Subject: Nitrogen concentrators for our rental fleet

We rent instruments to food and environmental laboratories and need an automatic nitrogen blowing concentrator: a bench unit that warms solvent extracts and blows nitrogen on them until little is left. We would take 200 a year. Hirers break glass, spill solvent and lean on things.

It must hold twelve of our 50 mL tubes: body 38 ±0.2 mm, 120 mm long, a 14 mm tail of 11.6 mm bore, and a 44 mm collar 22 mm below the mouth. Each sample must stop by itself at 1.0 or 0.5 mL, within 0.1 mL. Samples must be visible while they run. We need settings up to 150 °C, and 50 mL of methanol done within 90 minutes.

Sites have 220 V, 50 Hz; draw no more than 2,200 W, through a C19 cord. Nitrogen comes at up to 10 bar in 8 mm tube, and we need up to 5 bar inside. Vapour leaves by a 76 mm hose. Heating must stop if the unit is opened or its draught fails. IEC 61010-1 applies.

It has to fit a bench space 750 mm deep and 650 mm wide, with 800 mm of height even when opened. Two people carry it, so 35 kg at most. It should open with one hand, under 25 N, and stay open. A 100 N push on a window, or a 30 N shove on the opened cover, must do no harm. Operators sit or stand, and must read the display either way. Between hires we want broken glass cleared in ten minutes without tools.

Our ceiling is 4,000 euros factory cost. Your usual sheet-metal and machining shop would build it. There is no money for moulds or press tools, and the shop has only one welder for stainless work.

The designer's answer:

**Twelve tubes, one source of heat**

A setting of 150 °C decides the heating medium. Water boils too early, and hot oil on rented glassware is a mess and a fire load. I take dry aluminium.

Twelve tubes in a ring at 60 mm pitch, each in a 46 mm cup, need a circle of 278 mm. Three rows of four need only 176 mm of depth. The ring would bring the unit from 641 to about 743 mm over its rear knob, and leave 7 mm of the bench for plugs and hoses. So it is rows.

Twelve separately heated wells would mean twelve heaters and twelve sensors, a poor use of the 4,000 euros. One 6061 hot plate, 240 x 180 x 15 mm, serves all. Two cartridges sit in ribs under it and give 1,830 W at 220 V. Plate and blocks weigh about 4.6 kg, so 125 K of warming takes 4.6 x 900 x 125 / 1,830 = 280 s, before losses.

On the plate stand three loose blocks, one a row, 236 x 56 x 78 mm and about 0.9 kg each. A single block would be three times as heavy to lift out with broken glass in it. Each block fits over two dowels and carries no lead or screw, so it comes off by hand and lays the plate open to a cloth. The chamber floor falls 3 degrees to a gutter and drain.

The wells are bored 38.5 mm and end in a 90 degree cone on which the glass seats. At 50 mL the liquid stands about 1 mm below the block's top, so all of it is heated. I estimate 0.8 W/K a tube. With the block 25 K warmer, 46 kJ of methanol takes 46,000 / 20 s, or 38 minutes. The wetted glass shrinks as the level falls, so I count on about 50.

At 150 °C the plate's fixings, 136 mm from its middle, move 136 x 23e-6 x 130 = 0.4 mm. They are shoulder screws in radial slots with 1.2 mm of travel either way, on PTFE washers.

**Knowing when to stop**

Timing can't find an end point when every extract differs. In a bore of 11.6 mm, 0.1 mL is 0.95 mm of level, which a light beam can resolve. A fibre-optic fork with two beams straddles each tail, screwed to the hot plate inside a pocket of the block. Its amplifier sits in the cool rear bay. Each tube has its own valve, so its gas can stop while the others run; its heat can't.

The rack carries the tubes by their collars. As it goes down, the glass seats in the wells and the rack sinks 2.2 mm further, clear of the collars. Its legs reach 60 mm below the tails, so it also stands loaded on a bench.

**Gas in, vapour out**

Needles that follow the liquid down would need about 60 mm of driven stroke. I fix them in the lid instead, slanted 30 degrees and 7 mm off centre so that the gas swirls. Their tips stand 7 mm inside the mouths.

Nitrogen passes a relieving regulator, 10 bar in and 0 to 5 bar out, then a main valve, a flowmeter and two manifolds of six proportional valves. At 3 L/min a tube the total is 36 L/min, within the meter's 40. The channel hoses flex with the lid at about R13. PTFE is too stiff for that, so they are polyurethane.

A potted fan draws air through the lid's handle opening and the chamber, and out by a 76 mm spigot. I estimate 42 m³/h. A differential air switch and a reed switch at the lid are wired in series with the heater contactor's coil, so neither depends on the program. A separate 170 °C cut-out is reset by hand.

A bulkhead keeps the switching parts apart from the chamber. Cartridges and probes reach through it as rigid stems and pull out to the rear. The cooling fan blows into the rear bay, which keeps vapour out.

**A lid that stays, a screen that tilts**

The lid weighs about 3.9 kg and pulls with roughly 8 N m about its hinges. A 60 N gas stay, which pushes with about 78 N when squeezed in, gives back 5 N m at a 64 mm lever. That leaves 3 N m to shut it, against 2.4 N m from two friction hinges. Opening takes (3 + 2.4) / 0.389 = 14 N at the front edge. A plain prop would need the second hand.

The stay also ends the travel at 80 degrees. There a 30 N shove at the edge puts 30 x 389 / 97 = 120 N into it, so its foot and the hinges are backed by steel plates welded to the side walls.

The screen leans 45 degrees back for someone standing and comes up to 10 degrees for someone seated. Its two friction hinges hold it between.

**A casing without tools**

A moulded housing is ruled out at 200 a year with no tool money. Laser-cut and folded 1 mm DC01, welded and powder coated, needs none. The chamber is 304 against solvents, and of the stainless sheet only chamber and rack are welded. Whether one welder can do 200 a year has to be worked out. The floor is 2 mm 5052. Blocks, plate and manifolds are milled from stock. Valves, stay, hinges, fans, controller and 8 inch screen are bought.

The window frame slides in from the front against two strips, one on the sill and one on the soffit. If one takes all of a 100 N push near its edge, 100 N at 8 mm height over 50 mm of 1 mm strip makes 800 / 8.3 = 96 MPa, against a yield of at least 140.

**Building and mending it**

Chamber, electrics and bulkhead go on the floor first, and its bent-up rear edge carries the mains inlet, switch and fuse. The chassis is wired, plumbed and tested in the open. The cabinet then comes down over it, with 0.8 mm of play a side. Two low-voltage plugs, the duct and the flowmeter's hoses are joined through a 408 x 150 mm rear hatch, and a third plug through the open window band. The screen's cable and the lid's hoses and earth wire lie in loops long enough for full travel.

**Against the brief**

- Twelve 50 mL tubes: met, with 38.5 mm wells for bodies up to 38.2; please confirm the tail as drawn, 12 mm long under a 90 degree cone.
- Stop at 1.0 or 0.5 mL within 0.1 mL: to be tested, and missed as yet if a finished tube waits for the others. With the block 25 K warmer, heat still flows into the tail, and 0.1 W is enough to boil off 0.1 mL of methanol, 87 J, in 15 minutes; a way to cool or lift it has to be worked out. The needles are fixed, and the swirl must still reach a level 107 mm below their tips.
- Visible samples: met only in part. Slots show about the last 20 mL of the front row through the window; the rest is seen only from above, through the lid and past the gas bars. Twelve tubes side by side, even cup to cup, would take 12 x 46 = 552 mm. With the 324 mm that casing, knob and tap now add to a row of four, that is 876 mm, more than your bench width, so I ask you: will the view from above do for the rest?
- 150 °C: to be tested, once the hoses are changed. The polyurethane hoses in the lid meet warm vapour and are the first thing I would watch. They bear only about 60 °C and swell in chlorinated solvents, so another hose must be found.
- Methanol within 90 minutes: to be tested; the estimate has room.
- 220 V, 2,200 W, C19 cord: met: 1,830 W of heat and 0.8 A for the 24 V supply make 2,006 W, or 2,189 with cartridges a tenth strong.
- Nitrogen, 10 bar in 8 mm tube and 5 bar inside: met for inlet, regulator, main valve, flowmeter and fittings, all rated for 10 bar; channel valves and hoses are to be tested at 5 bar, the hose from inlet to regulator at 10.
- 76 mm vapour hose: met, on a 76 mm spigot.
- Heat off when opened or without draught: met in the wiring; the switch's setting is to be tested.
- IEC 61010-1: missed as yet, for want of a second limit and a certified fan. Hexane is the weak point. Twelve tubes boiled off in 30 minutes give 0.22 m³/h of vapour in 42, or 0.5 %, about half the lower explosive limit. At 32 m³/h, where the air switch should open, it is 0.7 %, so to stay under a quarter such runs must last at least 30 x 0.7 / 0.25 = 84 minutes. So for hexane the controller caps heat and gas: it holds the blocks at 35 °C, well under boiling, and opens one channel valve at a time, at 2 L/min. Even if that gas left saturated, at 31 kPa, it would carry 2 x 31 / (101 - 31) = 0.89 L/min of vapour, or 0.053 m³/h, which is 0.17 % in 32. Full tubes then take two hours or more, and the cap is to be tested with them. The flowmeter's scale starts at 4 L/min, so each valve's opening for 2 must be set with a finer meter. Blocks still hot from another run would boil hexane with the heater off, so the screen must call for the tubes only once the blocks are down to 35 °C. A hirer can overlook that; whether the lid needs a lock until then has to be worked out. A second limit, apart from the controller and set for the solvent, must cut the heat if a probe slips or the cap fails. It must shut the main valve too: with all twelve channels open, 36 L/min can carry up to 36 x 16 / (101 - 16) = 6.8 L/min of vapour even at 20 °C, or 1.3 % in 32 m³/h, which is over the lower explosive limit. Whether it senses the plate or the vapour, and where its sensor goes, has to be worked out. The fan is potted, but not certified for explosive air. It must give way to one that is, which costs more and may need a bigger cowl; its size, its current and its draught through this duct have to be worked out.
- Bench space: met. It takes 641 mm of depth over the rear knob, about 550 mm of width with flow knob and drain tap, and 715 mm of height with the lid open. Behind it 109 mm are left, in which the 76 mm hose needs a tight elbow.
- 35 kg: 28 to 32 kg by estimate; to be weighed.
- Opening under 25 N and staying open: met by calculation, at 14 N; once open, 3 N m keep it there. The price is a lid that shuts with only 0.6 N m to spare, so it may want a press of the hand to sink into its gasket.
- 100 N on a window, 30 N on the open lid: to be tested; the strips work out, but panes and hinge plates must still be calculated. A shove from behind is missed as yet: 14 N already push the lid shut on a hand, so the stay needs a latch at full travel.
- Display seated or standing: met with the lid shut, 10 to 45 degrees; the open lid stands in front of it.
- Glass cleared in ten minutes without tools: to be tested; rack and blocks lift out by hand, but the hot plate is screwed down, and shards would slide into the 38 mm under its edge. A skirt of 1 mm 304, in two halves tacked to the chamber floor, keeps them out. It stands 1.5 mm inside the plate's edge, so the rack's feet and the cartridges' stems pass clear of it, and the fibres are threaded through 7 mm holes in its rear. Its gaps of about 1 mm, at head and foot and round the plate's ribs, let spills through but not the tubes' 1.2 mm glass. Finer splinters can still get in, and wait there until the shop lifts the plate; whether they may stay between hires is for you to say.
- 4,000 euros: not costed. The tool-free casing and the single hot plate serve it; the certified fan and the second limit count against it.

The model that follows still has the old fan and the polyurethane hoses, and no second limit, stay latch or means to cool or lift a finished tube. I won't release it until all these are done, the question of the lid's lock is settled, and the hexane cap is written and tested.

design.py (build123d, millimetres) builds the pieces and their assembly, and ends with product, the parts list, where each made piece names the folder of its shop programs. Its other words: bodies: what moves as one, the first standing still; joins: how the copies of a body hold; joints: a tree, each at 0 in the pose drawn; after: joints that move first; holds_by: the pair that keeps a setting, or hand, or load; stops: copies that meet at the end of a range; loops: pins that close a linkage; followers: pushed along until they touch; cables: drawn only; order: each copy with the way it comes from, and how far; show: about six seconds of the product at work; comes_out: pulls right out; carries: the load of its use; yearly: how many are made in a year; spec: the ratings, loads, sizes and flows of such a product; drives: what moves each axis. Part 1 of 4:

FILE: design.py
"""Automatic nitrogen blowdown concentrator for twelve 50 mL vessels, with dry heating blocks on a hot plate."""
from math import atan2, cos, degrees, radians, sin, sqrt, tan

from build123d import *


# ---------------------------------------------------------------- stock and standard holes
SHEET, FLOOR_T, BRACKET_T, HINGE_PLATE_T = 1, 2, 2, 3
BEND_R = 1.5
SEAM = 0.15  # gap of a welded butt seam
CABINET_PLAY = 0.8  # a side, round floor and bulkhead, over which the coated cabinet comes down
PITCH = {3: 0.5, 4: 0.7, 5: 0.8, 6: 1, 8: 1.25}
CLEAR = {3: 3.4, 4: 4.5, 5: 5.5}
CLINCH = {3: (4.2, 6.3, 1.5), 4: (5.4, 7.9, 2), 5: (6.4, 8.7, 2)}  # self-clinching nut: hole, body, height
HOSE_HOLE, LEAD_HOLE, STEM_HOLE, CORD_HOLE, WIRE_HOLE = 20, 12, 10, 8, 4  # for grommets
STANDOFF_D, STANDOFF_L, STANDOFF_CHAMFER = 8, 6.7, 0.3  # welded on, so that no head shows outside
PANE_T, GASKET_T, LID_GASKET_T, LINER_GASKET_T = 4, 2, 1.5, 5  # each gasket is squeezed by about a third

# ---------------------------------------------------------------- cabinet
WIDTH, LENGTH, CORNER_R = 450, 630, 22
X_SIDE, Y_FRONT, Y_REAR = WIDTH / 2, -LENGTH / 2, LENGTH / 2
Z_BASE = 12  # height of the feet
Z_FLOOR = Z_BASE + FLOOR_T
Z_SILL, Z_SOFFIT, Z_RIM, Z_DECK = 76, 192, 261, 334
Y_RAMP, Y_DECK = 0, 75  # foot and head of the slope behind the worktop
RAMP = atan2(Z_DECK - Z_RIM, Y_DECK - Y_RAMP)
Y_JAMB = {-1: -85, 1: -15}  # where the window band ends, left and right
SILL_W = 32
FRAME_INSET, TINT_T = 15, 3
FRAME_OPENING, FRAME_POST, FRAME_RAIL = 320, 16, 8
Z_FRAME, FRAME_EAR, X_FRAME_SCREW = (Z_SILL + 2, Z_SOFFIT - 0.5), 11, 219
STOP_PLAY, STOP_LEG = 0.5, 150  # the strips on sill and soffit that back the window frame
WELL_HALF, Y_WELL, Z_WELL = 128, 94, 273  # the well that the pod stands in
Y_BACK = 307  # outer face of the rear wall
HATCH_Z, HATCH_W, HATCH_H, HATCH_LAP, WALL_FLANGE = 181, 408, 150, 14, 16
PANEL_HALF, Z_PANEL, Z_PANEL_TOP = 180, 72, HATCH_Z - HATCH_H / 2  # the floor's rear edge, bent up for inlets and controls
HAND_HOLE = (-122, -82, 76)  # x, y, diameter: in the floor, under the drain union
VENT_Y, VENT_Z, VENT_PITCH, VENT_SLOT, VENT_ROWS = 266, 34, (40, 10.5), (26, 4), (6, 6, 5, 4)
PORT = {-1: (-15, 55), 1: (110, 86)}  # hose ports in the side walls: y, z
SIDE_SCREWS, CLIP_SCREW = ((28, 157), (65, 252)), (262, 282)
PLATE_T, RATING_PLATE, WARNING_PLATE = 0.5, (152, 297, 120, 48), (218, 165, 86, 47)  # y, z, length, height
Y_METER, Z_METER, METER_H, METER_PORTS = 195, 178, 118, (-28, 44)
Y_BULKHEAD, Z_BULKHEAD, Y_CHEEK = 15, 273, 78
CHEEK_LIP, CHEEK_LEAD = 10, 30  # length and angle of the lead-in on top of each cheek
# The side screws take up the cabinet's play by drawing the cheeks out, with 10 to 20 N: one by the free corner, the one near the bend by a tongue.
TONGUE_W, TONGUE_L, TONGUE_SLIT = 15, 65, 3

# ---------------------------------------------------------------- lid
LID_GAP, LID_SLOPE, LID_OPEN = 1, 7.3, 80
Y_CREASE, Y_LID_END = -35, 72.5
LID_WINDOW, LID_WINDOW_FROM_CREASE, PANE_LAP = (330, 200), 123, 8
LID_FRAME_X, LID_FRAME_Y, Z_LID_FRAME = 188, 123, 278
HOSE_EYE_X, HOSE_EYE_DROP = 160, 26
STRIP_W, STRIP_H, STRIP_T, STRIP_RECESS = 338, 24, 4, 0.5
POCKET_W, POCKET_H, POCKET_R = 100, 16, 10
SLOT_X, SLOT_PITCH, SLOTS, SLOT_SIZE = 64, 15, 6, (13, 4)
STRIP_SCREW_X, DISH_D, DISH_DEPTH = 157, 13, 2
Y_STRIP, Z_STRIP = Y_FRONT + STRIP_RECESS, Z_RIM + LID_GAP + STRIP_H / 2
LEDGE = (120, 14)
HINGE_L, HINGE_LEAF, HINGE_AXIS, HINGE_R, HINGE_HOLES = 40, 5, 5.5, 5.4, (25, 12.5)
HINGE_PLATE_W, HINGE_PLATE_EDGE = 26, 7
X_HINGE, Y_HINGE = 175, 74
Z_HINGE = Z_DECK + HINGE_AXIS
STAY_X, STAY_Y, STAY_L, STAY_TRAVEL, STAY_BODY, STAY_NECK = -200, -20, 365, 150, 180, 16
STAY_BLOCK, STAY_EYE, STAY_SCREWS, STAY_SHOULDER, STAY_THREAD = (12, 26, 24), 16, 17, 10, (7, 9.5)
REED_X, REED_Y = 205, -290

# ---------------------------------------------------------------- screen pod and exhaust cowl
POD_TILT, POD_RAISE, Y_POD, Z_POD, X_POD_HINGE = 45, 35, 148, 294, 96  # it pivots on its lower rear edge, and sinks into the well as it is raised
POD_W, POD_LOW, POD_TOP, POD_CORNER, POD_R = 250, 4, 181, 15, 6
POD_FACE_T, POD_DEPTH = 2, 45
POD_STOP_ARM, POD_BEAM_H, POD_CORD_Z = 42, 18, 16
SCREEN_W, SCREEN_H, SCREEN_Z, SCREEN_GLASS = 177, 107, 104, (177, 100)
SCREEN_EARS, SPACER_L = (214, 100), 35
SCREEN_EAR_T = POD_DEPTH - SPACER_L - STANDOFF_L
POD_BACK, POD_FRONT = -HINGE_AXIS, -HINGE_AXIS - SHEET - POD_DEPTH  # outside of the back, inside of the face
COWL_X, COWL_W, COWL_R, BUMPER_Z, BUMPER_H = 72, 98, 33, 133, 3
COWL_PORT = (-16, 11, 8)  # from the middle of the round: y, z, diameter
FAN, FAN_T, FAN_PITCH, FAN_BORE, GUARD_D, Z_FAN = 80, 25, 71.5, 76.4, 70, 318  # 80 mm fan
OUTLET_D, OUTLET_L, SPIGOT_D, SPIGOT_WALL, SPIGOT_L = 76, 22, 50, 1.5, 30
BEAD_D, BEAD_Z, SPIGOT_NOSE_D = 51.6, (22, 24, 26), 48.6  # foot, crest and end of the bead that keeps the hose on
X_DUCT, Y_DUCT, Z_DUCT, DUCT_R, DUCT_D, HOSE_CLIP_Z = 50, 258, 205, 36, 56, 17
X_AIR_SWITCH, Y_AIR_SWITCH, Y_FAN_LEAD, X_POD_CORD = 102, 245, 266, -60
SCREEN_BOX, SCREEN_SLOT, SCREEN_PITCH, SCREEN_SLOTS = (140, 64, 12), (24, 4), (6, 28), (20, 2)  # the screen over the duct's mouth
X_AIR_TAP, Z_AIR_TAP, AIR_TAP_D, AIR_TAP_WALL, AIR_TAP_L, AIR_PORT_L, AIR_PORT_DROP = 85, 227, 4, 0.5, 16, 10, 10

# ---------------------------------------------------------------- chamber
LINER_X, Y_LINER, Z_LINER, Z_LINER_TOP, LINER_LIP = 165, (-260, -20), 62, 256.5, 14
Y_LINER_MID = sum(Y_LINER) / 2
SIGHT, SIGHT_FRAME, Z_SIGHT = (232, 74), (274, 118), 129
Z_TANK, GUTTER_W, FLOOR_FALL = Z_LINER + SHEET, 18, 3  # the chamber's floor falls from front and back to a gutter, which holds the drain
WELL_PITCH = 60
COLUMNS, ROWS = [WELL_PITCH * (k - 1.5) for k in range(4)], [WELL_PITCH * (k - 1) for k in range(3)]
WELLS = [(x, y) for y in ROWS for x in COLUMNS]
# The vessel's tail is short and wide: 1.0 mL stands 1.7 under its mouth and 0.5 mL 6.5, in a bore of 11.6, where the swirl reaches.
VESSEL_D, VESSEL_WALL, TAIL_D, TAIL_L, Z_TAIL, Z_MOUTH, Z_BEAMS = 38, 1.2, 14, 12, 129, 249, (135, 139.8)
VESSEL_GRIP, COLLAR_D, COLLAR_H, COLLAR_GAP = 22, 44, 3, 2  # the rack sinks on by the gap after the glass has seated
# Each row has a block of four wells, which stands loose on the hot plate. The glass rests in its cone, and tail and fill lie inside the block: about 0.8 W/K a vessel.
BLOCK_L, BLOCK_W, BLOCK_H, BLOCK_R, SOLE_T, Y_BLOCK, Z_BLOCK = 236, 56, 78, 4, 10, Y_LINER_MID, 120
CUP_D, NOOK_R = 46, 12  # the wall round each well, and the hollow between two
BORE_D, FLARE, FLARE_ANGLE, TAIL_HOLE = 38.5, 4, 30, 16  # for glass of 38 +-0.2
SIGHT_SLOT, SIGHT_SLOT_Z, SIGHT_SLOT_DEPTH = (60, 8), 41, 17
DOWEL_D, DOWEL_L, DOWEL_DEPTH, DOWEL_Y, DOWEL_HOLE, DOWEL_LEAD = 6, 35, 7, -18, 6.5, 9.5  # they have a block in line before it reaches the forks, and one way round only
DOWEL_SEAT_D = 5.98  # H7, from a stock undersize reamer: the m6 dowel stays tight when the plate is hot
HOT_L, HOT_W, HOT_T, RIB_W, RIB_DEPTH = 240, 180, 15, 24, 30  # the hot plate, with a rib under it for each cartridge
# Cartridges, Pt100 and the cut-out's bulb are rigid stems that reach through liner and bulkhead: no live lead lies in the chamber, and each pulls out into the rear bay.
HEATER_D, HEATER_L, HEATER_X, HEATER_Z, STEM_OUT = 16, 170, WELL_PITCH, -19, 80
STEM_D, STEM_BORE, STEM_L, STEM_X, STEM_Z = 6, 6.1, 70, 7.5, -9
SET_SCREW_Y, SET_SCREW_L = 83, 5
SKIRT_INSET, SKIRT_GAP = 1.5, 1  # the skirt that keeps broken glass from under the hot plate
EARTH_X, EARTH_LAND, EARTH_THREAD, BLOCK_WIRE = 82, (12, 0.3), (9, 11.5), (110, Z_BLOCK - HOT_T / 2)  # diameter, depth; thread, core hole; x, z of its grommets
# At 150 C the plate grows 0.4 toward each corner. It slides there on a PTFE washer, in a slot that points at its middle, under a shoulder screw and a wave washer.
POSTS_X, POSTS_Y, POST_SLOT, POST_SINK_D, POST_SHOULDER, POST_WASHER_T, WAVE_T, WAVE_GAP = 110, 80, (8.4, 6.4), 15, 10, 1.6, 0.5, 0.7
POSTS = [(sx * POSTS_X, sy * POSTS_Y) for sy in (-1, 1) for sx in (-1, 1)]
POST_SINK = HOT_T + POST_WASHER_T + WAVE_GAP - POST_SHOULDER
FORK_L, FORK_W, FORK_GAP, FORK_BASE, FORK_H, FORK_PLAY, FORK_THREAD = 30, 10, 18, 4, 22, 1, (7.5, 10)
FERRULE_D, FERRULE_L, FERRULE_X, FERRULE_HOLE = 8, 16, 10, 8.1
BOSS_D, BOSS_THREAD, PILOT_D = 12, (11, 14), 6
RACK_X, RACK_W, RACK_FLANGE, RACK_HOLE, SHELF_DROP = 160, 188, 14, 40, 19
LEG_W, LEG_WINDOW, RACK_FOOT_X, RACK_FOOT_W, RACK_SLANT, RACK_LIFT = 226, (150, 80), (126, 152), 200, 30, 205
GUIDE_X, GUIDE_Y, GUIDE_D, GUIDE_L, GUIDE_TAPER, GUIDE_TIP_D = 139, -50, 10, 76, 16, 4  # off the middle, so that the rack seats one way round only
HANDLE_X, HANDLE_SPAN, HANDLE_H, HANDLE_D, HANDLE_R = 138, 100, 64, 4, 12  # 40 x 92 free for a gloved hand
FIBRE_LANES = [x + k * FERRULE_X for k in (-1, 0, 1) for x in COLUMNS]  # one for each well
FIBRE_D, FIBRE_R, Z_FIBRE, GLAND, GLAND_T = 6, 25, 78, (232, 16), 2  # a fork's four fibres lie in one sheath
LINER_WIRE, FRONT_SOCKET_AT, BULKHEAD_STUD_AT = (178, 80), (180, 110), (140, 60)  # x, z on the bulkhead
FELT_T, FELT_W = 6, 102
X_DRAIN, Y_DRAIN_HOSE, Z_DRAIN, DRAIN_D, DRAIN_WALL, DRAIN_R, DRAIN_RUN = -132, -32, 34, 8, 1, 12, 36  # beside the hot plate, where a hand reaches it
UNION_L, UNION_SOCKET = 34, 12

# ---------------------------------------------------------------- gas
BAR_D, BAR_FLAT, SPOT_D, Z_BAR, NEEDLE_OFFSET = 18, 7.5, 12, 288, -7
BAR_L = 2 * (LID_FRAME_X - SHEET)
BAR_HUB_THREAD, BAR_FEED_THREAD, BAR_END_THREAD = (8.5, 11), (5.5, 8.5), (10.5, 13)  # thread, core hole
BAR_SCREWS, BAR_SEAT, NEEDLE_PORT_D = 9, (-19, 7), 2.2  # two screws at each end keep the bar from rolling
HUB_X, HUB_W, HUB_T, HUB_BORE, HUB_SCREW_X = (-18, 5), 10, 3, 2.05, -12
SEAL_CORD, SEAL_SEAT = 1, (4.5, 0.8)  # O-ring 2 x 1, squeezed by a fifth
NEEDLE_D, NEEDLE_WALL, NEEDLE_STUB, NEEDLE_STEM, NEEDLE_R, NEEDLE_SLANT, NEEDLE_TIP = 2, 0.5, 4, 29, 6, 30, 12
MANIFOLD_L, MANIFOLD_D, MANIFOLD_Z, X_MANIFOLD, Z_MANIFOLD = 140, 30, (-18, 12), 150, 205
VALVE_PITCH = 22  # a 16 mm socket passes over a valve's coil, and between its neighbours
VALVES = [VALVE_PITCH * (k - 2.5) for k in range(6)]
GALLERY_Y, GALLERY_D, VALVE_DEPTH, OUTLET_Y, FEED_X, MANIFOLD_SCREWS = 9, 7, 15, 19, VALVE_PITCH, (2 * VALVE_PITCH, -12)
GALLERY_THREAD, VALVE_THREAD, FITTING_THREAD, SEAT_D = 11, 8, 5.5, 3
FITTING_H = 16.7  # push-in fitting, from its seat to the collar's end
X_REGULATOR, REGULATOR_PORTS, Z_GAS_INLET, Y_MAIN_VALVE, GAS_BLOCK = 150, (12, -44), 33, 140, 30
X_GAS = X_REGULATOR - REGULATOR_PORTS[0]
Y_RAMP_GROMMET, HOSE_LOOP_X, HOSE_RING, X_LID_EARTH = 42, 90, 5, 70

# ---------------------------------------------------------------- electrics
BOARD_W, BOARD_H, BOARD_R, BOARD_T, BOARD_HOLES, X_BOARD, Z_BOARD, BOARD_STANDOFF = 96, 76, 2, 1.6, (86, 66), -30, 218, 8
VALVE_PLUGS = [(side * 42, 9 * (k - 2.5)) for side in (1, -1) for k in range(6)]
LOAD_PLUGS = [(10 * (k - 1.5), 33) for k in range(4)]  # main valve, lamp, exhaust fan, cooling fan
SUPPLY_PLUG, BUS_PLUG = (22, -32), (-22, -32)
SUPPLY_PLUG_PITCH = 3.96  # JST VH, for the 0.75 mm2 feeder
MOUNT_X, MOUNT_Y, MOUNT_STANDOFF = (-210, 120), (70, 268), 8
Z_MOUNT = Z_BASE + MOUNT_STANDOFF + BRACKET_T
TAG_T, WASHER_T, SPRING_WASHER_T, SIGHT_WASHER_T, STAY_WASHER_T = 1, 0.5, 1, 0.8, 1.6
RAIL_H, Y_RAIL, Z_AMPLIFIERS = 7.5, 118, 138
X_CUT_OUT, X_MAIN_EARTH, X_INLET, X_SWITCH, X_FUSE, X_COOLING = -120, -70, -10, 45, 85, -100
HARNESS_POLES, HARNESS_PITCH = 10, 3.5

X, Y, Z = Vector(1, 0, 0), Vector(0, 1, 0), Vector(0, 0, 1)
UP, DOWN = (Align.CENTER, Align.CENTER, Align.MIN), (Align.CENTER, Align.CENTER, Align.MAX)
SIDES = (-1, 1)


def at(point, way=Z, along=None):
    """A place whose z axis points along way."""
    return Location(Plane(point, x_dir=along or (Y if abs(Vector(way).X) > 0.9 else X), z_dir=way))


def behind(screws, grip):
    """The places of the nuts, on the far face of what these screws hold."""
    return [place * Location((0, 0, -grip), (180, 0, 0)) for place in screws]


def on_panel(x, z=Z_PANEL):
    """A place on the outside of the floor's rear panel."""
    return at((x, Y_BACK, z), Y)


def ring(k, count, radius):
    """The place of one of several hoses in a grommet."""
    return Vector(radius, 0).rotate(Axis.Z, 360 * k / count)


def lid_top_z(y):
    return Z_DECK - (Y_CREASE - y) * tan(radians(LID_SLOPE))


def tank_z(y):
    """The height of the chamber's floor, y from its middle."""
    return Z_TANK + (abs(y) - GUTTER_W / 2) * tan(radians(FLOOR_FALL))


def on_tank(x, y):
    """A place on the chamber's sloping floor."""
    return Location((x, Y_LINER_MID + y, tank_z(y)), (FLOOR_FALL * SIDES[y > 0], 0, 0))


def corners(width, height):
    return [(sx * width / 2, sy * height / 2) for sy in SIDES for sx in SIDES]


LID = Location((0, Y_CREASE, Z_DECK), (LID_SLOPE, 0, 0)) * Pos(0, -LID_WINDOW_FROM_CREASE, 0)  # on the lid, amid its window
POD = Location((0, Y_POD, Z_POD), (-POD_TILT, 0, 0))  # on the pod's pivot
RAISED_POD = POD * Rot(POD_RAISE, 0, 0)
HOT_PLATE = Pos(0, Y_BLOCK, Z_BLOCK)  # amid its top
Z_BOSS, Z_RACK = Z_BLOCK - HOT_T - POST_WASHER_T, tank_z(RACK_FOOT_W / 2)
BOSS_L = round(Z_BOSS - tank_z(POSTS_Y + BOSS_D / 2), 1)
Z_COLLAR = Z_MOUTH - VESSEL_GRIP - COLLAR_H
RACK_H = round(Z_COLLAR - COLLAR_GAP - Z_RACK)
VESSEL_DROP = Z_COLLAR - Z_RACK - RACK_H  # the rack rises so far before it takes the glass along
SIGHT_AT = at((0, Y_LINER[0], Z_SIGHT), -Y)
BOARD = at((X_BOARD, Y_BULKHEAD + BOARD_STANDOFF, Z_BOARD), Y, -X)
_, Y_COWL, Z_COWL = (POD * Pos(0, POD_BACK + BUMPER_H + COWL_R, BUMPER_Z)).position
LID_FRAME_DROP = SHEET + STANDOFF_L
# The stay's upper pin lies where the stay ends its stroke as the lid reaches LID_OPEN. With 60 N, weight and stay leave 3 N m that shut the lid
# and 3 N m that keep it open; from 5 to 65 degrees they leave less than the hinges' 2.4 N m, and it stays where it is put.
RAISED_LID = Location((0, Y_HINGE, Z_HINGE), (-LID_OPEN, 0, 0)) * Pos(0, -Y_HINGE, -Z_HINGE) * LID
STAY_LOW = Vector(STAY_X - (STAY_BLOCK[0] + STAY_SHOULDER) / 2, STAY_Y, Z_RIM + STAY_EYE)
STAY_DROP = SHEET + BRACKET_T + STANDOFF_L
STAY_LOW_IN_LID = (RAISED_LID.inverse() * Pos(STAY_LOW)).position
STAY_IN_LID = STAY_LOW_IN_LID.Y - sqrt(STAY_L**2 - (STAY_LOW_IN_LID.Z + STAY_DROP + STAY_EYE) ** 2)
STAY_TOP, STAY_TOP_OPEN = ((lid * Pos(STAY_LOW.X, STAY_IN_LID, -STAY_DROP - STAY_EYE)).position for lid in (LID, RAISED_LID))
STAY_WAY, STAY_STROKE = (STAY_TOP - STAY_LOW).normalized(), STAY_L - (STAY_TOP - STAY_LOW).length
STAY_SWING = STAY_WAY.get_angle(STAY_TOP_OPEN - STAY_LOW)
RAMP_UP, Z_RAMP_GROMMET = Vector(0, -sin(RAMP), cos(RAMP)), Z_RIM + (Y_RAMP_GROMMET - Y_RAMP) * tan(RAMP)

# ---------------------------------------------------------------- where the copies go
AT = {}
AT["Foot"] = [Pos(x, y, Z_BASE) for x, y in corners(390, 540)]
AT["Foot washer"] = AT["Foot"]
AT["Foot screw"] = [p * Location((0, 0, -3.4), (180, 0, 0)) for p in AT["Foot"]]
AT["Foot nut"] = [p * Pos(0, 0, FLOOR_T) for p in AT["Foot"]]
AT["Floor lug"] = [Pos(s * 150, Y_FRONT + SHEET, Z_FLOOR) for s in SIDES] + [Location((s * (PANEL_HALF + 20), Y_BACK - SHEET, Z_FLOOR), (0, 0, 180)) for s in SIDES]
LUG_HOLE = 15
AT["Floor screw"] = [p * Location((0, LUG_HOLE, -FLOOR_T), (180, 0, 0)) for p in AT["Floor lug"]]
AT["Lug nut"] = behind(AT["Floor screw"], FLOOR_T + BRACKET_T)
AT["Side screw"] = [at((s * X_SIDE, y, z), X * s) for s in SIDES for y, z in SIDE_SCREWS]
AT["Side nut"] = behind(AT["Side screw"], 2 * SHEET + CABINET_PLAY)
AT["Clip screw"] = [at((s * X_SIDE, *CLIP_SCREW), X * s, -Z) for s in SIDES]
AT["Cable clip"], AT["Clip nut"] = behind(AT["Clip screw"], SHEET), behind(AT["Clip screw"], SHEET + 2)
AT["Frame screw"] = [at((s * X_FRAME_SCREW, Y_JAMB[s] - SHEET, z - k * FRAME_EAR / 2), -Y) for s in SIDES for k, z in zip(SIDES, Z_FRAME)]
AT["Frame nut"] = behind(AT["Frame screw"], 2 * SHEET)
AT["Window stop"] = [Pos(0, 0, Z_SILL), Pos(0, 0, Z_SOFFIT - FRAME_RAIL)]
AT["Cover screw"] = [at((x, Y_BACK + SHEET, HATCH_Z + z), Y) for x, z in corners(HATCH_W + HATCH_LAP, HATCH_H + HATCH_LAP) + [(0, s * (HATCH_H + HATCH_LAP) / 2) for s in (1, -1)]]
AT["Cover nut"] = behind(AT["Cover screw"][:5], 2 * SHEET) + behind(AT["Cover screw"][5:], SHEET + FLOOR_T)
CUT_OUT, INLET, MAINS_SWITCH, FUSE, REGULATOR = (on_panel(x) for x in (X_CUT_OUT, X_INLET, X_SWITCH, X_FUSE, X_REGULATOR))
GAS_INLET = on_panel(X_REGULATOR + REGULATOR_PORTS[0], Z_GAS_INLET)
FRONT_SOCKET = at((FRONT_SOCKET_AT[0], Y_BULKHEAD, FRONT_SOCKET_AT[1]), -Y)
AT["Panel nut"] = [CUT_OUT, *behind([FUSE], FLOOR_T), *behind([FRONT_SOCKET], SHEET)]
AT["Inlet screw"] = [INLET * Pos(s * 21, 0, 3) for s in SIDES]
AT["Inlet nut"] = behind(AT["Inlet screw"], 3 + FLOOR_T)
AT["Earth stud"] = FLOOR_STUD, MAIN_STUD, LINER_STUD, LID_STUD, COVER_STUD, WALL_STUD, RAMP_STUD, BULKHEAD_STUD = [  # each stands in a patch that is masked from the paint
    at((140, 80, Z_BASE)), at((X_MAIN_EARTH, Y_BACK, Z_PANEL + 8), -Y), at((148, Y_LINER[1] - SHEET, LINER_WIRE[1]), Y), LID * at((X_LID_EARTH, LID_FRAME_Y, -HOSE_EYE_DROP), Y, -X),
    at((-20, Y_BACK + SHEET, Z_PANEL_TOP + 20), -Y), at((-PANEL_HALF - 25, Y_BACK, Z_PANEL + 8), -Y), at(Vector(X_LID_EARTH, Y_RAMP_GROMMET, Z_RAMP_GROMMET) - RAMP_UP * SHEET, RAMP_UP, -X),
    at((BULKHEAD_STUD_AT[0], Y_BULKHEAD, BULKHEAD_STUD_AT[1]), Y)]
BLOCK_EARTH = at((EARTH_X, HOT_W / 2 - EARTH_LAND[1], -HOT_T / 2), Y)
AT["Earth washer"] = [p * Pos(0, 0, FLOOR_T if k < 2 else SHEET) for k, p in enumerate(AT["Earth stud"])] + [HOT_PLATE * BLOCK_EARTH]  # it bites the bare metal, under the tag
AT["Earth tag"] = [p * Pos(0, 0, WASHER_T) for p in AT["Earth washer"]]
*AT["Earth nut"], BLOCK_EARTH_WASHER = [p * Pos(0, 0, TAG_T) for p in AT["Earth tag"]]
AT["Meter nut"] = [at((X_SIDE - SHEET, Y_METER, Z_METER + z), -X) for z in METER_PORTS]
AT["Meter elbow"] = [at((X_SIDE - 10, Y_METER, Z_METER + z), -X, -Y) for z in METER_PORTS]
METER = at((X_SIDE, Y_METER, Z_METER), X, Y)
AT["Ramp grommet"] = [at((s * X_MANIFOLD, Y_RAMP_GROMMET, Z_RAMP_GROMMET), RAMP_UP) for s in SIDES]
WELL_GROMMET, AIR_SWITCH, FLOOR_PLUG = at((X_POD_CORD, Y_POD + 20, Z_WELL)), Pos(X_AIR_SWITCH, Y_AIR_SWITCH, Z_WELL), at((*HAND_HOLE[:2], Z_BASE), -Z)
DRAIN_GROMMET, BLANKING_GROMMET = (at((s * X_SIDE, *PORT[s]), X * s) for s in SIDES)
AT["Cowl cheek"] = [Pos(COWL_X + s * (COWL_W + SHEET) / 2, Y_COWL, Z_COWL) for s in SIDES]
AT["Cowl plug"] = [at((COWL_X + s * (COWL_W / 2 + SHEET), Y_COWL + COWL_PORT[0], Z_COWL + COWL_PORT[1]), X * s) for s in SIDES]
AT["Cowl screw"] = [at((COWL_X + s * 32, Y_COWL - COWL_R - 10, Z_WELL + SHEET)) for s in SIDES]  # reached from above, with the pod raised
AT["Cowl nut"] = behind(AT["Cowl screw"], 2 * SHEET)
GUARDS = [at((COWL_X, Y_COWL + COWL_R, Z_FAN), Y), at((X_COOLING, Y_BACK + SHEET, HATCH_Z), Y)]
# The exhaust fan draws on the chamber; the cooling fan blows into the rear bay, so that no vapour gets to the switching parts.
EXHAUST_FAN, COOLING_FAN = *behind(GUARDS[:1], SHEET), GUARDS[1] * Pos(0, 0, -SHEET - FAN_T)
AT["Fan screw"] = [p * Pos(x, y, 0) for p in GUARDS for x, y in corners(FAN_PITCH, FAN_PITCH)]
AT["Duct spigot"] = [at((X_DUCT, Y_LINER[1], Z_DUCT), Y), at((X_DUCT, Y_DUCT, Z_WELL - SHEET), -Z)]
AT["Hose clip"] = [p * Pos(0, 0, HOSE_CLIP_Z) * Rot(0, 0, turn) for p, turn in zip(AT["Duct spigot"], (-90, 180))]

AT["Lid hinge fixed leaf"] = AT["Lid hinge moving leaf"] = [Pos(s * X_HINGE, Y_HINGE, Z_DECK) for s in SIDES]
AT["Pod hinge fixed leaf"] = [Location((s * X_POD_HINGE, Y_POD - HINGE_AXIS, Z_POD), (-90, 0, 0)) for s in SIDES]
AT["Pod hinge moving leaf"] = [POD * Location((s * X_POD_HINGE, POD_BACK, 0), (-90, 0, 0)) for s in SIDES]


def hinge_screws(hinges, leaf, z=HINGE_LEAF):
    return [p * Pos(s * HINGE_HOLES[0] / 2, leaf * HINGE_HOLES[1], z) for p in hinges for s in SIDES]


AT["Deck hinge screw"] = hinge_screws(AT["Lid hinge fixed leaf"], 1)
AT["Lid hinge screw"] = hinge_screws(AT["Lid hinge moving leaf"], -1)
AT["Well hinge screw"] = hinge_screws(AT["Pod hinge fixed leaf"], 1)
AT["Pod hinge screw"] = hinge_screws(AT["Pod hinge moving leaf"], -1)
AT["Hinge spacer"] = behind(AT["Pod hinge screw"], HINGE_LEAF + SHEET)
AT["Pod face screw"] = [p * Pos(0, 0, POD_DEPTH + POD_FACE_T) for p in AT["Hinge spacer"]]
AT["Hinge plate"] = [at((s * X_HINGE, Y_HINGE + leaf * HINGE_HOLES[1], Z_DECK - SHEET - HINGE_PLATE_T / 2), Z * s * leaf, X * s) for leaf in (1, -1) for s in SIDES]
AT["Hinge nut"] = behind(AT["Deck hinge screw"] + AT["Lid hinge screw"], HINGE_LEAF + SHEET + HINGE_PLATE_T) + behind(AT["Well hinge screw"], HINGE_LEAF + HINGE_PLATE_T)
AT["Pod stop"] = [RAISED_POD * at((s * WELL_HALF, -POD_STOP_ARM, POD_LOW - STANDOFF_D / 2), X * -s) for s in SIDES]
AT["Pod standoff"] = [POD * at((x, POD_FRONT, SCREEN_Z + z), Y) for x, z in corners(*SCREEN_EARS)]
AT["Pod spacer"] = [p * Pos(0, 0, STANDOFF_L + SCREEN_EAR_T) for p in AT["Pod standoff"]]
AT["Pod back screw"] = [p * Pos(0, 0, SPACER_L + SHEET) for p in AT["Pod spacer"]]
SCREEN, POD_GROMMET = POD * at((0, POD_FRONT, SCREEN_Z), Y), POD * at((0, POD_BACK, POD_CORD_Z), Y)

LID_STANDOFFS = corners(360, 200) + [(0, s * 115) for s in SIDES]
AT["Lid standoff"] = [LID * at((x, y, -SHEET), -Z) for x, y in LID_STANDOFFS] + [LID * at((STAY_X, STAY_IN_LID + s * STAY_SCREWS / 2, -SHEET - BRACKET_T), -Z) for s in SIDES]
AT["Lid frame screw"] = [p * Pos(0, 0, STANDOFF_L + SHEET) for p in AT["Lid standoff"][:6]]
AT["Lid pane gasket"] = [LID * Pos(0, 0, -SHEET - GASKET_T), LID * Pos(0, 0, -LID_FRAME_DROP)]
AT["Lid grommet"] = [LID * at((s * HOSE_EYE_X, LID_FRAME_Y + SHEET, -HOSE_EYE_DROP), Y) for s in SIDES]
AT["Handle lug"] = [Pos(s * STRIP_SCREW_X, Y_STRIP + STRIP_T + SHEET, Z_STRIP) for s in SIDES]
AT["Handle screw"] = [at((s * STRIP_SCREW_X, Y_STRIP + DISH_DEPTH, Z_STRIP), -Y) for s in SIDES]
AT["Handle nut"] = behind(AT["Handle screw"], STRIP_T - DISH_DEPTH + SHEET + BRACKET_T)
AT["Gas bar"] = [Pos(0, Y_BLOCK + y + NEEDLE_OFFSET, Z_BAR) for y in ROWS]
AT["Bar screw"] = [p * at((s * LID_FRAME_X, k * BAR_SCREWS / 2, 0), X * s) for s in SIDES for p in AT["Gas bar"] for k in SIDES]
AT["Needle hub"] = [p * Pos(x, 0, -BAR_FLAT) for p in AT["Gas bar"] for x in COLUMNS]
AT["Needle seal"] = [p * Pos(0, 0, SEAL_SEAT[1] / 2) for p in AT["Needle hub"]]
AT["Needle"] = [p * Pos(0, 0, NEEDLE_STUB) for p in AT["Needle hub"]]
AT["Needle screw"] = [p * at((HUB_SCREW_X, 0, -HUB_T), -Z) for p in AT["Needle hub"]]
AT["Bar fitting"] = [p * at((x, BAR_FLAT, 0), Y) for p in AT["Gas bar"] for x in COLUMNS]
STAY_FOOT, STAY_HEAD = [at((STAY_X, STAY_Y, Z_RIM), Z, -X), LID * at((STAY_X, STAY_IN_LID, -STAY_DROP), -Z, -X)]
AT["Stay seat"] = [at((STAY_X, STAY_Y, Z_RIM - SHEET), Z, -X), LID * at((STAY_X, STAY_IN_LID, -SHEET), Z, -X)]
STAY_PIN, STAY_HOLES = at((STAY_BLOCK[0] / 2, 0, STAY_EYE), X), [at((0, s * STAY_SCREWS / 2, 0), -Z) for s in SIDES]
AT["Stay pin"] = [STAY_FOOT * STAY_PIN, STAY_HEAD * STAY_PIN]
AT["Stay washer"] = [p * Pos(0, 0, z) for p in AT["Stay pin"] for z in (0.2, STAY_SHOULDER - 0.2 - STAY_WASHER_T)]
AT["Stay foot screw"] = [STAY_FOOT * p * Pos(0, 0, SHEET + BRACKET_T) for p in STAY_HOLES]
AT["Stay head screw"] = behind([STAY_HEAD * p for p in STAY_HOLES], STAY_BLOCK[2])

AT["Liner side"] = [Location((s * LINER_X, Y_LINER_MID, Z_FLOOR), (0, 0, 90 - 90 * s)) for s in SIDES]
LINER_FEET = [(11, s * 100) for s in SIDES]
AT["Liner screw"] = [p * at((x, y, -FLOOR_T), -Z) for p in AT["Liner side"] for x, y in LINER_FEET]
AT["Liner nut"] = behind(AT["Liner screw"], FLOOR_T + SHEET)
SIGHT_STANDOFFS = corners(260, 100) + [(0, s * 50) for s in SIDES]
AT["Sight standoff"] = [SIGHT_AT * Pos(x, y, 0) for x, y in SIGHT_STANDOFFS]
AT["Sight washer"] = behind(AT["Sight standoff"], SHEET)
AT["Sight screw"] = [p * Pos(0, 0, SIGHT_WASHER_T) for p in AT["Sight washer"]]
AT["Sight gasket"] = [SIGHT_AT, SIGHT_AT * Pos(0, 0, STANDOFF_L - GASKET_T)]
WALLS = (Y_LINER[1], Y_BULKHEAD + SHEET)  # rear faces of liner and bulkhead
AIR_TAP, AIR_GROMMET = at((X_AIR_TAP, Y_LINER[1] - SHEET, Z_AIR_TAP), Y), at((X_AIR_TAP, WALLS[1], Z_AIR_TAP), Y)
AT["Liner grommet"], AT["Bulkhead grommet"] = ([at((s * HEATER_X, y, Z_BLOCK + HEATER_Z), Y) for s in SIDES] for y in WALLS)
AT["Probe grommet"] = [at((s * STEM_X, y, Z_BLOCK + STEM_Z), Y) for y in WALLS for s in SIDES]
AT["Wire grommet"] = [at((BLOCK_WIRE[0], y, BLOCK_WIRE[1]), Y) for y in WALLS] + [at((LINER_WIRE[0], WALLS[1], LINER_WIRE[1]), Y), Pos(X_AIR_SWITCH, Y_FAN_LEAD, Z_WELL)]
LEG_GROMMET = at((-LINER_X - SHEET, Y_DRAIN_HOSE, Z_DRAIN), -X)
AT["Fibre gland"] = [at((0, Y_LINER[1], Z_FIBRE), Y), at((0, Y_BULKHEAD, Z_FIBRE), -Y)]
AT["Floor insulation"] = [on_tank(0, s * (GUTTER_W / 2 + 3 + FELT_W / 2)) * Pos(0, 0, -SHEET - FELT_T) for s in SIDES]
RACK = Pos(0, Y_BLOCK, Z_RACK)
AT["Post boss"] = [Pos(x, Y_BLOCK + y, Z_BOSS - BOSS_L) for x, y in POSTS]
AT["Post washer"] = AT["Post screw"] = [Pos(x, Y_BLOCK + y, Z_BOSS) for x, y in POSTS]
AT["Post spring"] = [HOT_PLATE * Pos(x, y, -POST_SINK) for x, y in POSTS]
POST_SLOTS = [Location((x, y, 0), (0, 0, degrees(atan2(y, x)))) for x, y in POSTS]
HEATERS, STEMS = ([at((s * x, HOT_W / 2, z), Y) for s in SIDES] for x, z in ((HEATER_X, HEATER_Z), (STEM_X, STEM_Z)))
SET_SCREWS = [Pos(p.position.X, SET_SCREW_Y, p.position.Z + d / 2 + SET_SCREW_L) for places, d in ((HEATERS, HEATER_D), (STEMS, STEM_D)) for p in places]
AT["Heater"] = [HOT_PLATE * p for p in HEATERS]
PROBE, BULB = (HOT_PLATE * p for p in STEMS)
AT["Heater screw"] = [HOT_PLATE * p for p in SET_SCREWS]
AT["Fibre fork"] = [HOT_PLATE * Pos(x, y, 0) for x, y in WELLS]
AT["Fork screw"] = [p * Pos(0, 0, FORK_BASE) for p in AT["Fibre fork"]]
AT["Heating block"] = [HOT_PLATE * Pos(0, y, 0) for y in ROWS]
DOWELS = [(s * WELL_PITCH, DOWEL_Y) for s in SIDES]
AT["Block dowel"] = [p * Pos(x, y, -DOWEL_DEPTH) for p in AT["Heating block"] for x, y in DOWELS]
AT["Guide pin"] = [Pos(s * GUIDE_X, Y_BLOCK + GUIDE_Y, tank_z(GUIDE_Y - GUIDE_D / 2)) for s in SIDES]
SHELF = RACK * Pos(0, 0, RACK_H - SHELF_DROP - SHEET)
AT["Rack handle"] = [SHELF * Pos(s * HANDLE_X, 0, 0) for s in SIDES]
AT["Handle sleeve"] = [p * at((0, HANDLE_R - HANDLE_SPAN / 2, HANDLE_H), Y) for p in AT["Rack handle"]]
AT["Vessel"] = [Pos(x, Y_BLOCK + y, Z_TAIL) for x, y in WELLS]

AT["Bulkhead screw"] = [at((x, Y_BULKHEAD + 10, Z_BASE), -Z) for x in (-170, 0, 170)]
AT["Bulkhead nut"] = behind(AT["Bulkhead screw"], FLOOR_T + SHEET)
AT["Manifold"] = [Pos(s * X_MANIFOLD, Y_BULKHEAD + SHEET, Z_MANIFOLD) for s in SIDES]
VALVE_PORTS = [at((x, MANIFOLD_D, 0), Y) for x in VALVES]
OUTLET_PORTS = [at((x, OUTLET_Y, MANIFOLD_Z[1])) for x in VALVES]
FEED_PORTS = [at((s * FEED_X, GALLERY_Y, MANIFOLD_Z[0]), -Z) for s in SIDES]
GALLERY_ENDS = [at((s * MANIFOLD_L / 2, GALLERY_Y, 0), X * s) for s in SIDES]
MANIFOLD_HOLES = [at((s * MANIFOLD_SCREWS[0], MANIFOLD_D, MANIFOLD_SCREWS[1]), Y) for s in SIDES]
for name, ports in (("Channel valve", VALVE_PORTS), ("Valve fitting", OUTLET_PORTS), ("Feed fitting", FEED_PORTS), ("Gallery plug", GALLERY_ENDS), ("Manifold screw", MANIFOLD_HOLES)):
    AT[name] = [m * p for m in AT["Manifold"] for p in ports]
TRANSMITTER = AT["Feed fitting"].pop(0)
AT["Manifold nut"] = behind(AT["Manifold screw"], MANIFOLD_D + SHEET)
AT["Board standoff"] = [BOARD * Pos(x, y, -BOARD_STANDOFF) for x, y in corners(*BOARD_HOLES)]
AT["Board screw"] = [BOARD * Pos(x, y, BOARD_T) for x, y in corners(*BOARD_HOLES)]
SENSOR_RAIL, SENSOR_RAIL_L = at((0, Y_BULKHEAD + SHEET, Z_AMPLIFIERS), Y), 230
CONTROL_RAIL, CONTROL_RAIL_L = Pos(-45, Y_RAIL, Z_MOUNT), 300
AT["Rail screw"] = [rail * Pos(s * (length / 2 - 25), 0, 1) for rail, length in ((SENSOR_RAIL, SENSOR_RAIL_L), (CONTROL_RAIL, CONTROL_RAIL_L)) for s in SIDES]
AT["Rail nut"] = behind(AT["Rail screw"][:2], 1 + SHEET) + behind(AT["Rail screw"][2:], 1 + BRACKET_T)
AT["Amplifier"] = [at((x, Y_BULKHEAD + SHEET + RAIL_H, Z_AMPLIFIERS), Y) for x in FIBRE_LANES]
PLC, ANALOG, TERMINALS, CONTACTOR, HARNESS = (Pos(x, Y_RAIL, Z_MOUNT + RAIL_H) for x in (-118, -28, 28, 59, 87))
HARNESS_PLUG, FAN_PLUG = (HARNESS * Pos(k * HARNESS_PITCH, 23, 30) for k in (-1, 4))  # eight poles and two
SUPPLY, SUPPLY_HOLES = Pos(-105, 217, Z_MOUNT), corners(117, 77)
RELAY, RELAY_PITCH = Pos(65, 190, Z_MOUNT), 47.6
FILTER, FILTER_PITCH = Pos(50, 242, Z_MOUNT), 75
AT["Filter conductor"] = [FILTER * Pos(0, s * 14, 20.5) for s in SIDES]
AT["Supply screw"] = [SUPPLY * at((x, y, -BRACKET_T), -Z) for x, y in SUPPLY_HOLES]
AT["Unit screw"] = [RELAY * Pos(s * RELAY_PITCH / 2, 0, 3) for s in SIDES] + [FILTER * Pos(s * FILTER_PITCH / 2, 0, 1) for s in SIDES]
AT["Unit nut"] = behind(AT["Unit screw"][:2], 3 + BRACKET_T) + behind(AT["Unit screw"][2:], 1 + BRACKET_T)
AT["Mount screw"] = [Pos(x, y, Z_MOUNT) for x in (-200, 110) for y in (80, 245)]
AT["Mount standoff"] = [p * Pos(0, 0, Z_BASE - Z_MOUNT) for p in AT["Mount screw"]]
X_GAS_BRACKET = X_GAS - GAS_BLOCK / 2 - BRACKET_T
MAIN_VALVE = Pos(X_GAS, Y_MAIN_VALVE, Z_PANEL)
GAS_UNIT_HOLES = [at((-GAS_BLOCK / 2, s * 9, -8), -X) for s in SIDES]
AT["Gas unit screw"] = [MAIN_VALVE * p * Pos(0, 0, BRACKET_T) for p in GAS_UNIT_HOLES]
AT["Gas bracket screw"] = [at((X_GAS, Y_MAIN_VALVE + s * 11, Z_BASE), -Z) for s in SIDES]
AT["Gas bracket nut"] = behind(AT["Gas bracket screw"], FLOOR_T + BRACKET_T)
LAMP = Pos(0, Y_FRONT + 25, Z_SOFFIT)
DRAIN = Location((X_DRAIN, Y_LINER_MID, Z_TANK), (0, 0, -90))
UNION = at((X_DRAIN, Y_LINER_MID + DRAIN_R + DRAIN_RUN - UNION_SOCKET, Z_DRAIN), Y)
TAP = Location((-272, -84, 11), (0, 0, -15)) * at((0, 0, 0), -Y, -X)


# ---------------------------------------------------------------- features that many pieces share
def folded(points, t=SHEET, radii=None):
    """The section of a folded sheet. The points run along one face, the metal lies to their left; radii are inside radii."""
    p = [Vector(*q) for q in points]
    ways = [(b - a).normalized() for a, b in zip(p, p[1:])]
    lefts = [Z.cross(w) for w in ways]
    with BuildSketch() as section:
        with BuildLine():
            for depth in (0, t):
                last = p[0] + lefts[0] * depth
                for k, inside in enumerate(radii or [max(BEND_R, t)] * (len(p) - 2)):
                    radius = inside + t * (ways[k].cross(ways[k + 1]).Z > 0)
                    setback = radius * tan(radians(ways[k].get_angle(ways[k + 1])) / 2)
                    start, end = p[k + 1] - ways[k] * setback + lefts[k] * depth, p[k + 1] + ways[k + 1] * setback + lefts[k + 1] * depth
                    if (start - last).length > 1e-6:
                        Line(last, start)
                    TangentArc(start, end, tangent=ways[k])
                    last = end
                Line(last, p[-1] + lefts[-1] * depth)
            Line(p[0], p[0] + lefts[0] * t)
            Line(p[-1], p[-1] + lefts[-1] * t)
        make_face()
    return section.sketch


def holes(places, d, depth=4):
    with Locations(*places):
        Hole(d / 2, depth)


def tapped(places, d, thread, depth, pitch=None):
    """Blind tapped holes: the thread at its major diameter, and the core hole beyond it."""
    holes(places, d, thread)
    holes(places, d - (pitch or PITCH[d]), depth)


def box(x, y, z, mode=Mode.ADD):
    """A block between two values on each axis."""
    with Locations((sum(x) / 2, sum(y) / 2, sum(z) / 2)):
        Box(abs(x[1] - x[0]), abs(y[1] - y[0]), abs(z[1] - z[0]), mode=mode)


def half_section(points):
    """Radius and height of each corner of a round piece."""
    with BuildSketch(Plane.XZ) as section:
        Polygon(*points, align=None)
    return section.sketch


def rounded(width, height, radius):
    with BuildSketch() as outline:
        RectangleRounded(width, height, radius)
    return outline.sketch


def hexagon(across_flats):
    with BuildSketch() as outline:
        RegularPolygon(across_flats / 2, 6, major_radius=False)
    return outline.sketch


def finger_guard():
    """Slots of 5 mm in front of a fan."""
    with BuildSketch() as slots:
        for y in range(-32, 33, 8):
            with Locations((0, y)):
                SlotOverall(round(2 * sqrt((GUARD_D / 2) ** 2 - y * y)), 5)
    return slots.sketch


def cabinet_plan(y_left, y_right):
    """Left wall, front and right wall, with the two round corners."""
    return folded([(-X_SIDE, y_left), (-X_SIDE, Y_FRONT), (X_SIDE, Y_FRONT), (X_SIDE, y_right)], radii=[CORNER_R - SHEET] * 2)


def rim_plan(inset, width, y_left, y_right):
    """A strip that follows the cabinet's front and sides."""
    a, b = X_SIDE - inset, X_SIDE - width
    with BuildSketch() as strip:
        Polygon((-a, y_left), (-a, Y_FRONT + inset), (a, Y_FRONT + inset), (a, y_right), (b, y_right), (b, Y_FRONT + width), (-b, Y_FRONT + width), (-b, y_left), align=None)
        fillet(strip.vertices().group_by(Axis.Y)[1], max(CORNER_R - width, 4))
        fillet(strip.vertices().group_by(Axis.Y)[0], CORNER_R - inset + 2 * SEAM)
    return strip.sketch


def flat_piece(width, height, t, radius=2, opening=None):
    with BuildPart() as plate:
        with BuildSketch():
            RectangleRounded(width, height, radius)
            if opening:
                RectangleRounded(*opening, 1, mode=Mode.SUBTRACT)
        extrude(amount=t)
    return plate.part


def tube(d, wall, length):
    with BuildPart() as piece:
        with BuildSketch():
            Circle(d / 2)
            Circle(d / 2 - wall, mode=Mode.SUBTRACT)
        extrude(amount=length)
    return piece.part


def tapped_bush(thread, d, length):
    """Tapped right through."""
    bore, r, c = thread / 2, d / 2, STANDOFF_CHAMFER
    with BuildPart() as bush:
        revolve(half_section([(bore, 0), (r - c, 0), (r, c), (r, length - c), (r - c, length), (bore, length)]))
    return bush.part

# ---------------------------------------------------------------- cabinet
def make_shell():
    with BuildPart() as shell:
        extrude(Pos(0, 0, Z_BASE) * cabinet_plan(Y_REAR, Y_REAR), amount=Z_DECK - Z_BASE, dir=Z)
        with BuildSketch(Plane.YZ):  # the lid's place
            Polygon((Y_FRONT, Z_RIM), (Y_RAMP, Z_RIM), (Y_DECK, Z_DECK), (Y_FRONT, Z_DECK), align=None)
        extrude(amount=X_SIDE, both=True, mode=Mode.SUBTRACT)
        for s in SIDES:  # the window band, and the plinth under it
            box((0, s * X_SIDE), (Y_FRONT, Y_JAMB[s]), (Z_BASE, Z_SOFFIT), Mode.SUBTRACT)
        with BuildSketch(Plane.YZ):  # vents
            with Locations([(VENT_Y - VENT_PITCH[0] * column, VENT_Z + VENT_PITCH[1] * row) for column, rows in enumerate(VENT_ROWS) for row in range(rows)]):
                SlotOverall(*VENT_SLOT)
        extrude(amount=X_SIDE, both=True, mode=Mode.SUBTRACT)
        holes(AT["Side screw"] + AT["Clip screw"], CLEAR[4])
        holes([DRAIN_GROMMET, BLANKING_GROMMET], HOSE_HOLE)
        holes(AT["Meter nut"], 12.5)
    return shell.part


def make_plinth():  # butt-welded to the shell and ground flush
    with BuildPart() as plinth:
        extrude(Pos(0, 0, Z_BASE) * cabinet_plan(Y_JAMB[-1], Y_JAMB[1]), amount=Z_SILL - Z_BASE, dir=Z)
    return plinth.part


def make_deck():
    """Worktop, slope and rear deck in one sheet; a tongue bent down from it is the well's front wall."""
    inset = SHEET + SEAM
    with BuildPart() as deck:
        extrude(Plane.YZ * folded([(Y_REAR, Z_DECK), (Y_DECK, Z_DECK), (Y_RAMP, Z_RIM), (Y_FRONT + inset, Z_RIM)]), amount=X_SIDE - inset, both=True)
        fillet(deck.edges().filter_by(Axis.Z).group_by(Axis.Y)[0], CORNER_R - inset)
        box((-WELL_HALF, WELL_HALF), (Y_WELL - 4, Y_REAR), (Z_RIM, Z_DECK), Mode.SUBTRACT)
        extrude(Plane.YZ * folded([(Y_WELL, Z_WELL + 0.3), (Y_WELL, Z_DECK), (Y_WELL - 6, Z_DECK)]), amount=WELL_HALF - 1, both=True)
        extrude(Pos(0, Y_LINER_MID, Z_RIM) * rounded(2 * LINER_X - 4, Y_LINER[1] - Y_LINER[0] - 6, 8), amount=3, both=True, mode=Mode.SUBTRACT)
        holes(AT["Deck hinge screw"], CLEAR[4], 10)
        holes(AT["Stay foot screw"], CLEAR[4])
        holes(AT["Ramp grommet"], HOSE_HOLE)
        holes([RAMP_STUD], 4)
        holes([Pos(REED_X, REED_Y, Z_RIM)], 10.2)
    return deck.part


def make_well():
    x, top, bottom = WELL_HALF + SHEET, Z_DECK - SHEET, Z_WELL - SHEET
    with BuildPart() as well:
        extrude(Plane.XZ.offset(-Y_REAR) * folded([(-x, top), (-x, bottom), (x, bottom), (x, top)]), amount=Y_REAR - Y_WELL + 2, dir=-Y)
        holes([AT["Duct spigot"][1]], SPIGOT_D - 2 * SPIGOT_WALL)
        holes([WELL_GROMMET], CORD_HOLE)
        holes(AT["Wire grommet"][3:], WIRE_HOLE)
        holes([AIR_SWITCH], 8.4)
        holes(AT["Cowl nut"], CLINCH[4][0])
    return well.part


def make_rear_wall():  # its flanges are spot-welded in the shell; it comes down on both sides of the floor's panel
    x, y, notch = X_SIDE - SHEET, Y_BACK - WALL_FLANGE, WELL_HALF + SHEET + SEAM
    with BuildPart() as wall:
        extrude(Pos(0, 0, Z_BASE) * folded([(x, y), (x, Y_BACK), (-x, Y_BACK), (-x, y)]), amount=Z_DECK - SHEET - Z_BASE, dir=Z)
        with BuildSketch(Plane.XZ.offset(-Y_BACK)):
            with Locations((0, Z_WELL - SHEET - SEAM)):
                RectangleRounded(2 * notch, 100, BEND_R + SHEET, align=(Align.CENTER, Align.MIN))
            with Locations((0, HATCH_Z)):
                RectangleRounded(HATCH_W, HATCH_H, 10)
            Rectangle(2 * PANEL_HALF + 1, HATCH_Z, align=(Align.CENTER, Align.MIN))
        extrude(amount=SHEET, mode=Mode.SUBTRACT)
        holes(AT["Cover nut"][:5], CLINCH[4][0])
        holes([WALL_STUD], 4)
    return wall.part


def make_rear_cover():
    with BuildPart() as cover:
        extrude(at((0, Y_BACK, HATCH_Z), Y) * rounded(HATCH_W + 2 * HATCH_LAP, HATCH_H + 2 * HATCH_LAP, 6), amount=SHEET)
        extrude(GUARDS[1] * finger_guard(), amount=2, both=True, mode=Mode.SUBTRACT)
        holes(AT["Cover screw"], CLEAR[4])
        holes(AT["Fan screw"][4:], CLEAR[5])
        holes([COVER_STUD], 4)
    return cover.part


def make_sill():
    """The ledge under the window band; its two ends are bent up as the jambs."""
    with BuildPart() as sill:
        extrude(Pos(0, 0, Z_SILL) * rim_plan(SHEET, SILL_W, Y_JAMB[-1] - 5, Y_JAMB[1] - 5), amount=SHEET, dir=-Z)
        for s in SIDES:
            y = Y_JAMB[s] + SHEET
            extrude(Plane.YZ.offset(s * (X_SIDE - SILL_W)) * folded([(y - 8, Z_SILL - SHEET), (y, Z_SILL - SHEET), (y, Z_SOFFIT)]), amount=SILL_W - SHEET, dir=X * s)
        holes(AT["Frame nut"], CLINCH[3][0])
    return sill.part


def make_soffit():
    with BuildPart() as soffit:
        extrude(Pos(0, 0, Z_SOFFIT) * rim_plan(SHEET, SILL_W, Y_JAMB[-1] + 4, Y_JAMB[1] + 4), amount=SHEET, dir=Z)
    return soffit.part


def make_floor_lug():
    with BuildPart() as lug:
        extrude(Plane.YZ * folded([(0, 22), (0, 0), (24, 0)], BRACKET_T), amount=15, both=True)
        holes([Pos(0, LUG_HOLE, 0)], CLINCH[4][0])
    return lug.part


def make_hinge_plate():  # leads a lid hinge's load into the side wall
    with BuildPart() as plate:
        box((-HINGE_L / 2, X_SIDE - SHEET - SEAM - X_HINGE), (-HINGE_PLATE_EDGE, HINGE_PLATE_W - HINGE_PLATE_EDGE), (-HINGE_PLATE_T / 2, HINGE_PLATE_T / 2))
        fillet(plate.edges().filter_by(Axis.Z), 2)
        holes([Pos(s * HINGE_HOLES[0] / 2, 0, 0) for s in SIDES], CLINCH[4][0])
    return plate.part


def make_pod_beam():  # stands across the well and carries the pod's hinges
    x, y = WELL_HALF - SEAM, Y_POD - HINGE_AXIS
    with BuildPart() as beam:
        box((-x, x), (y - HINGE_PLATE_T, y), (Z_WELL, Z_WELL + POD_BEAM_H))
        fillet(beam.edges().filter_by(Axis.Y), 2)
        holes(AT["Hinge nut"][8:], CLINCH[4][0])
    return beam.part
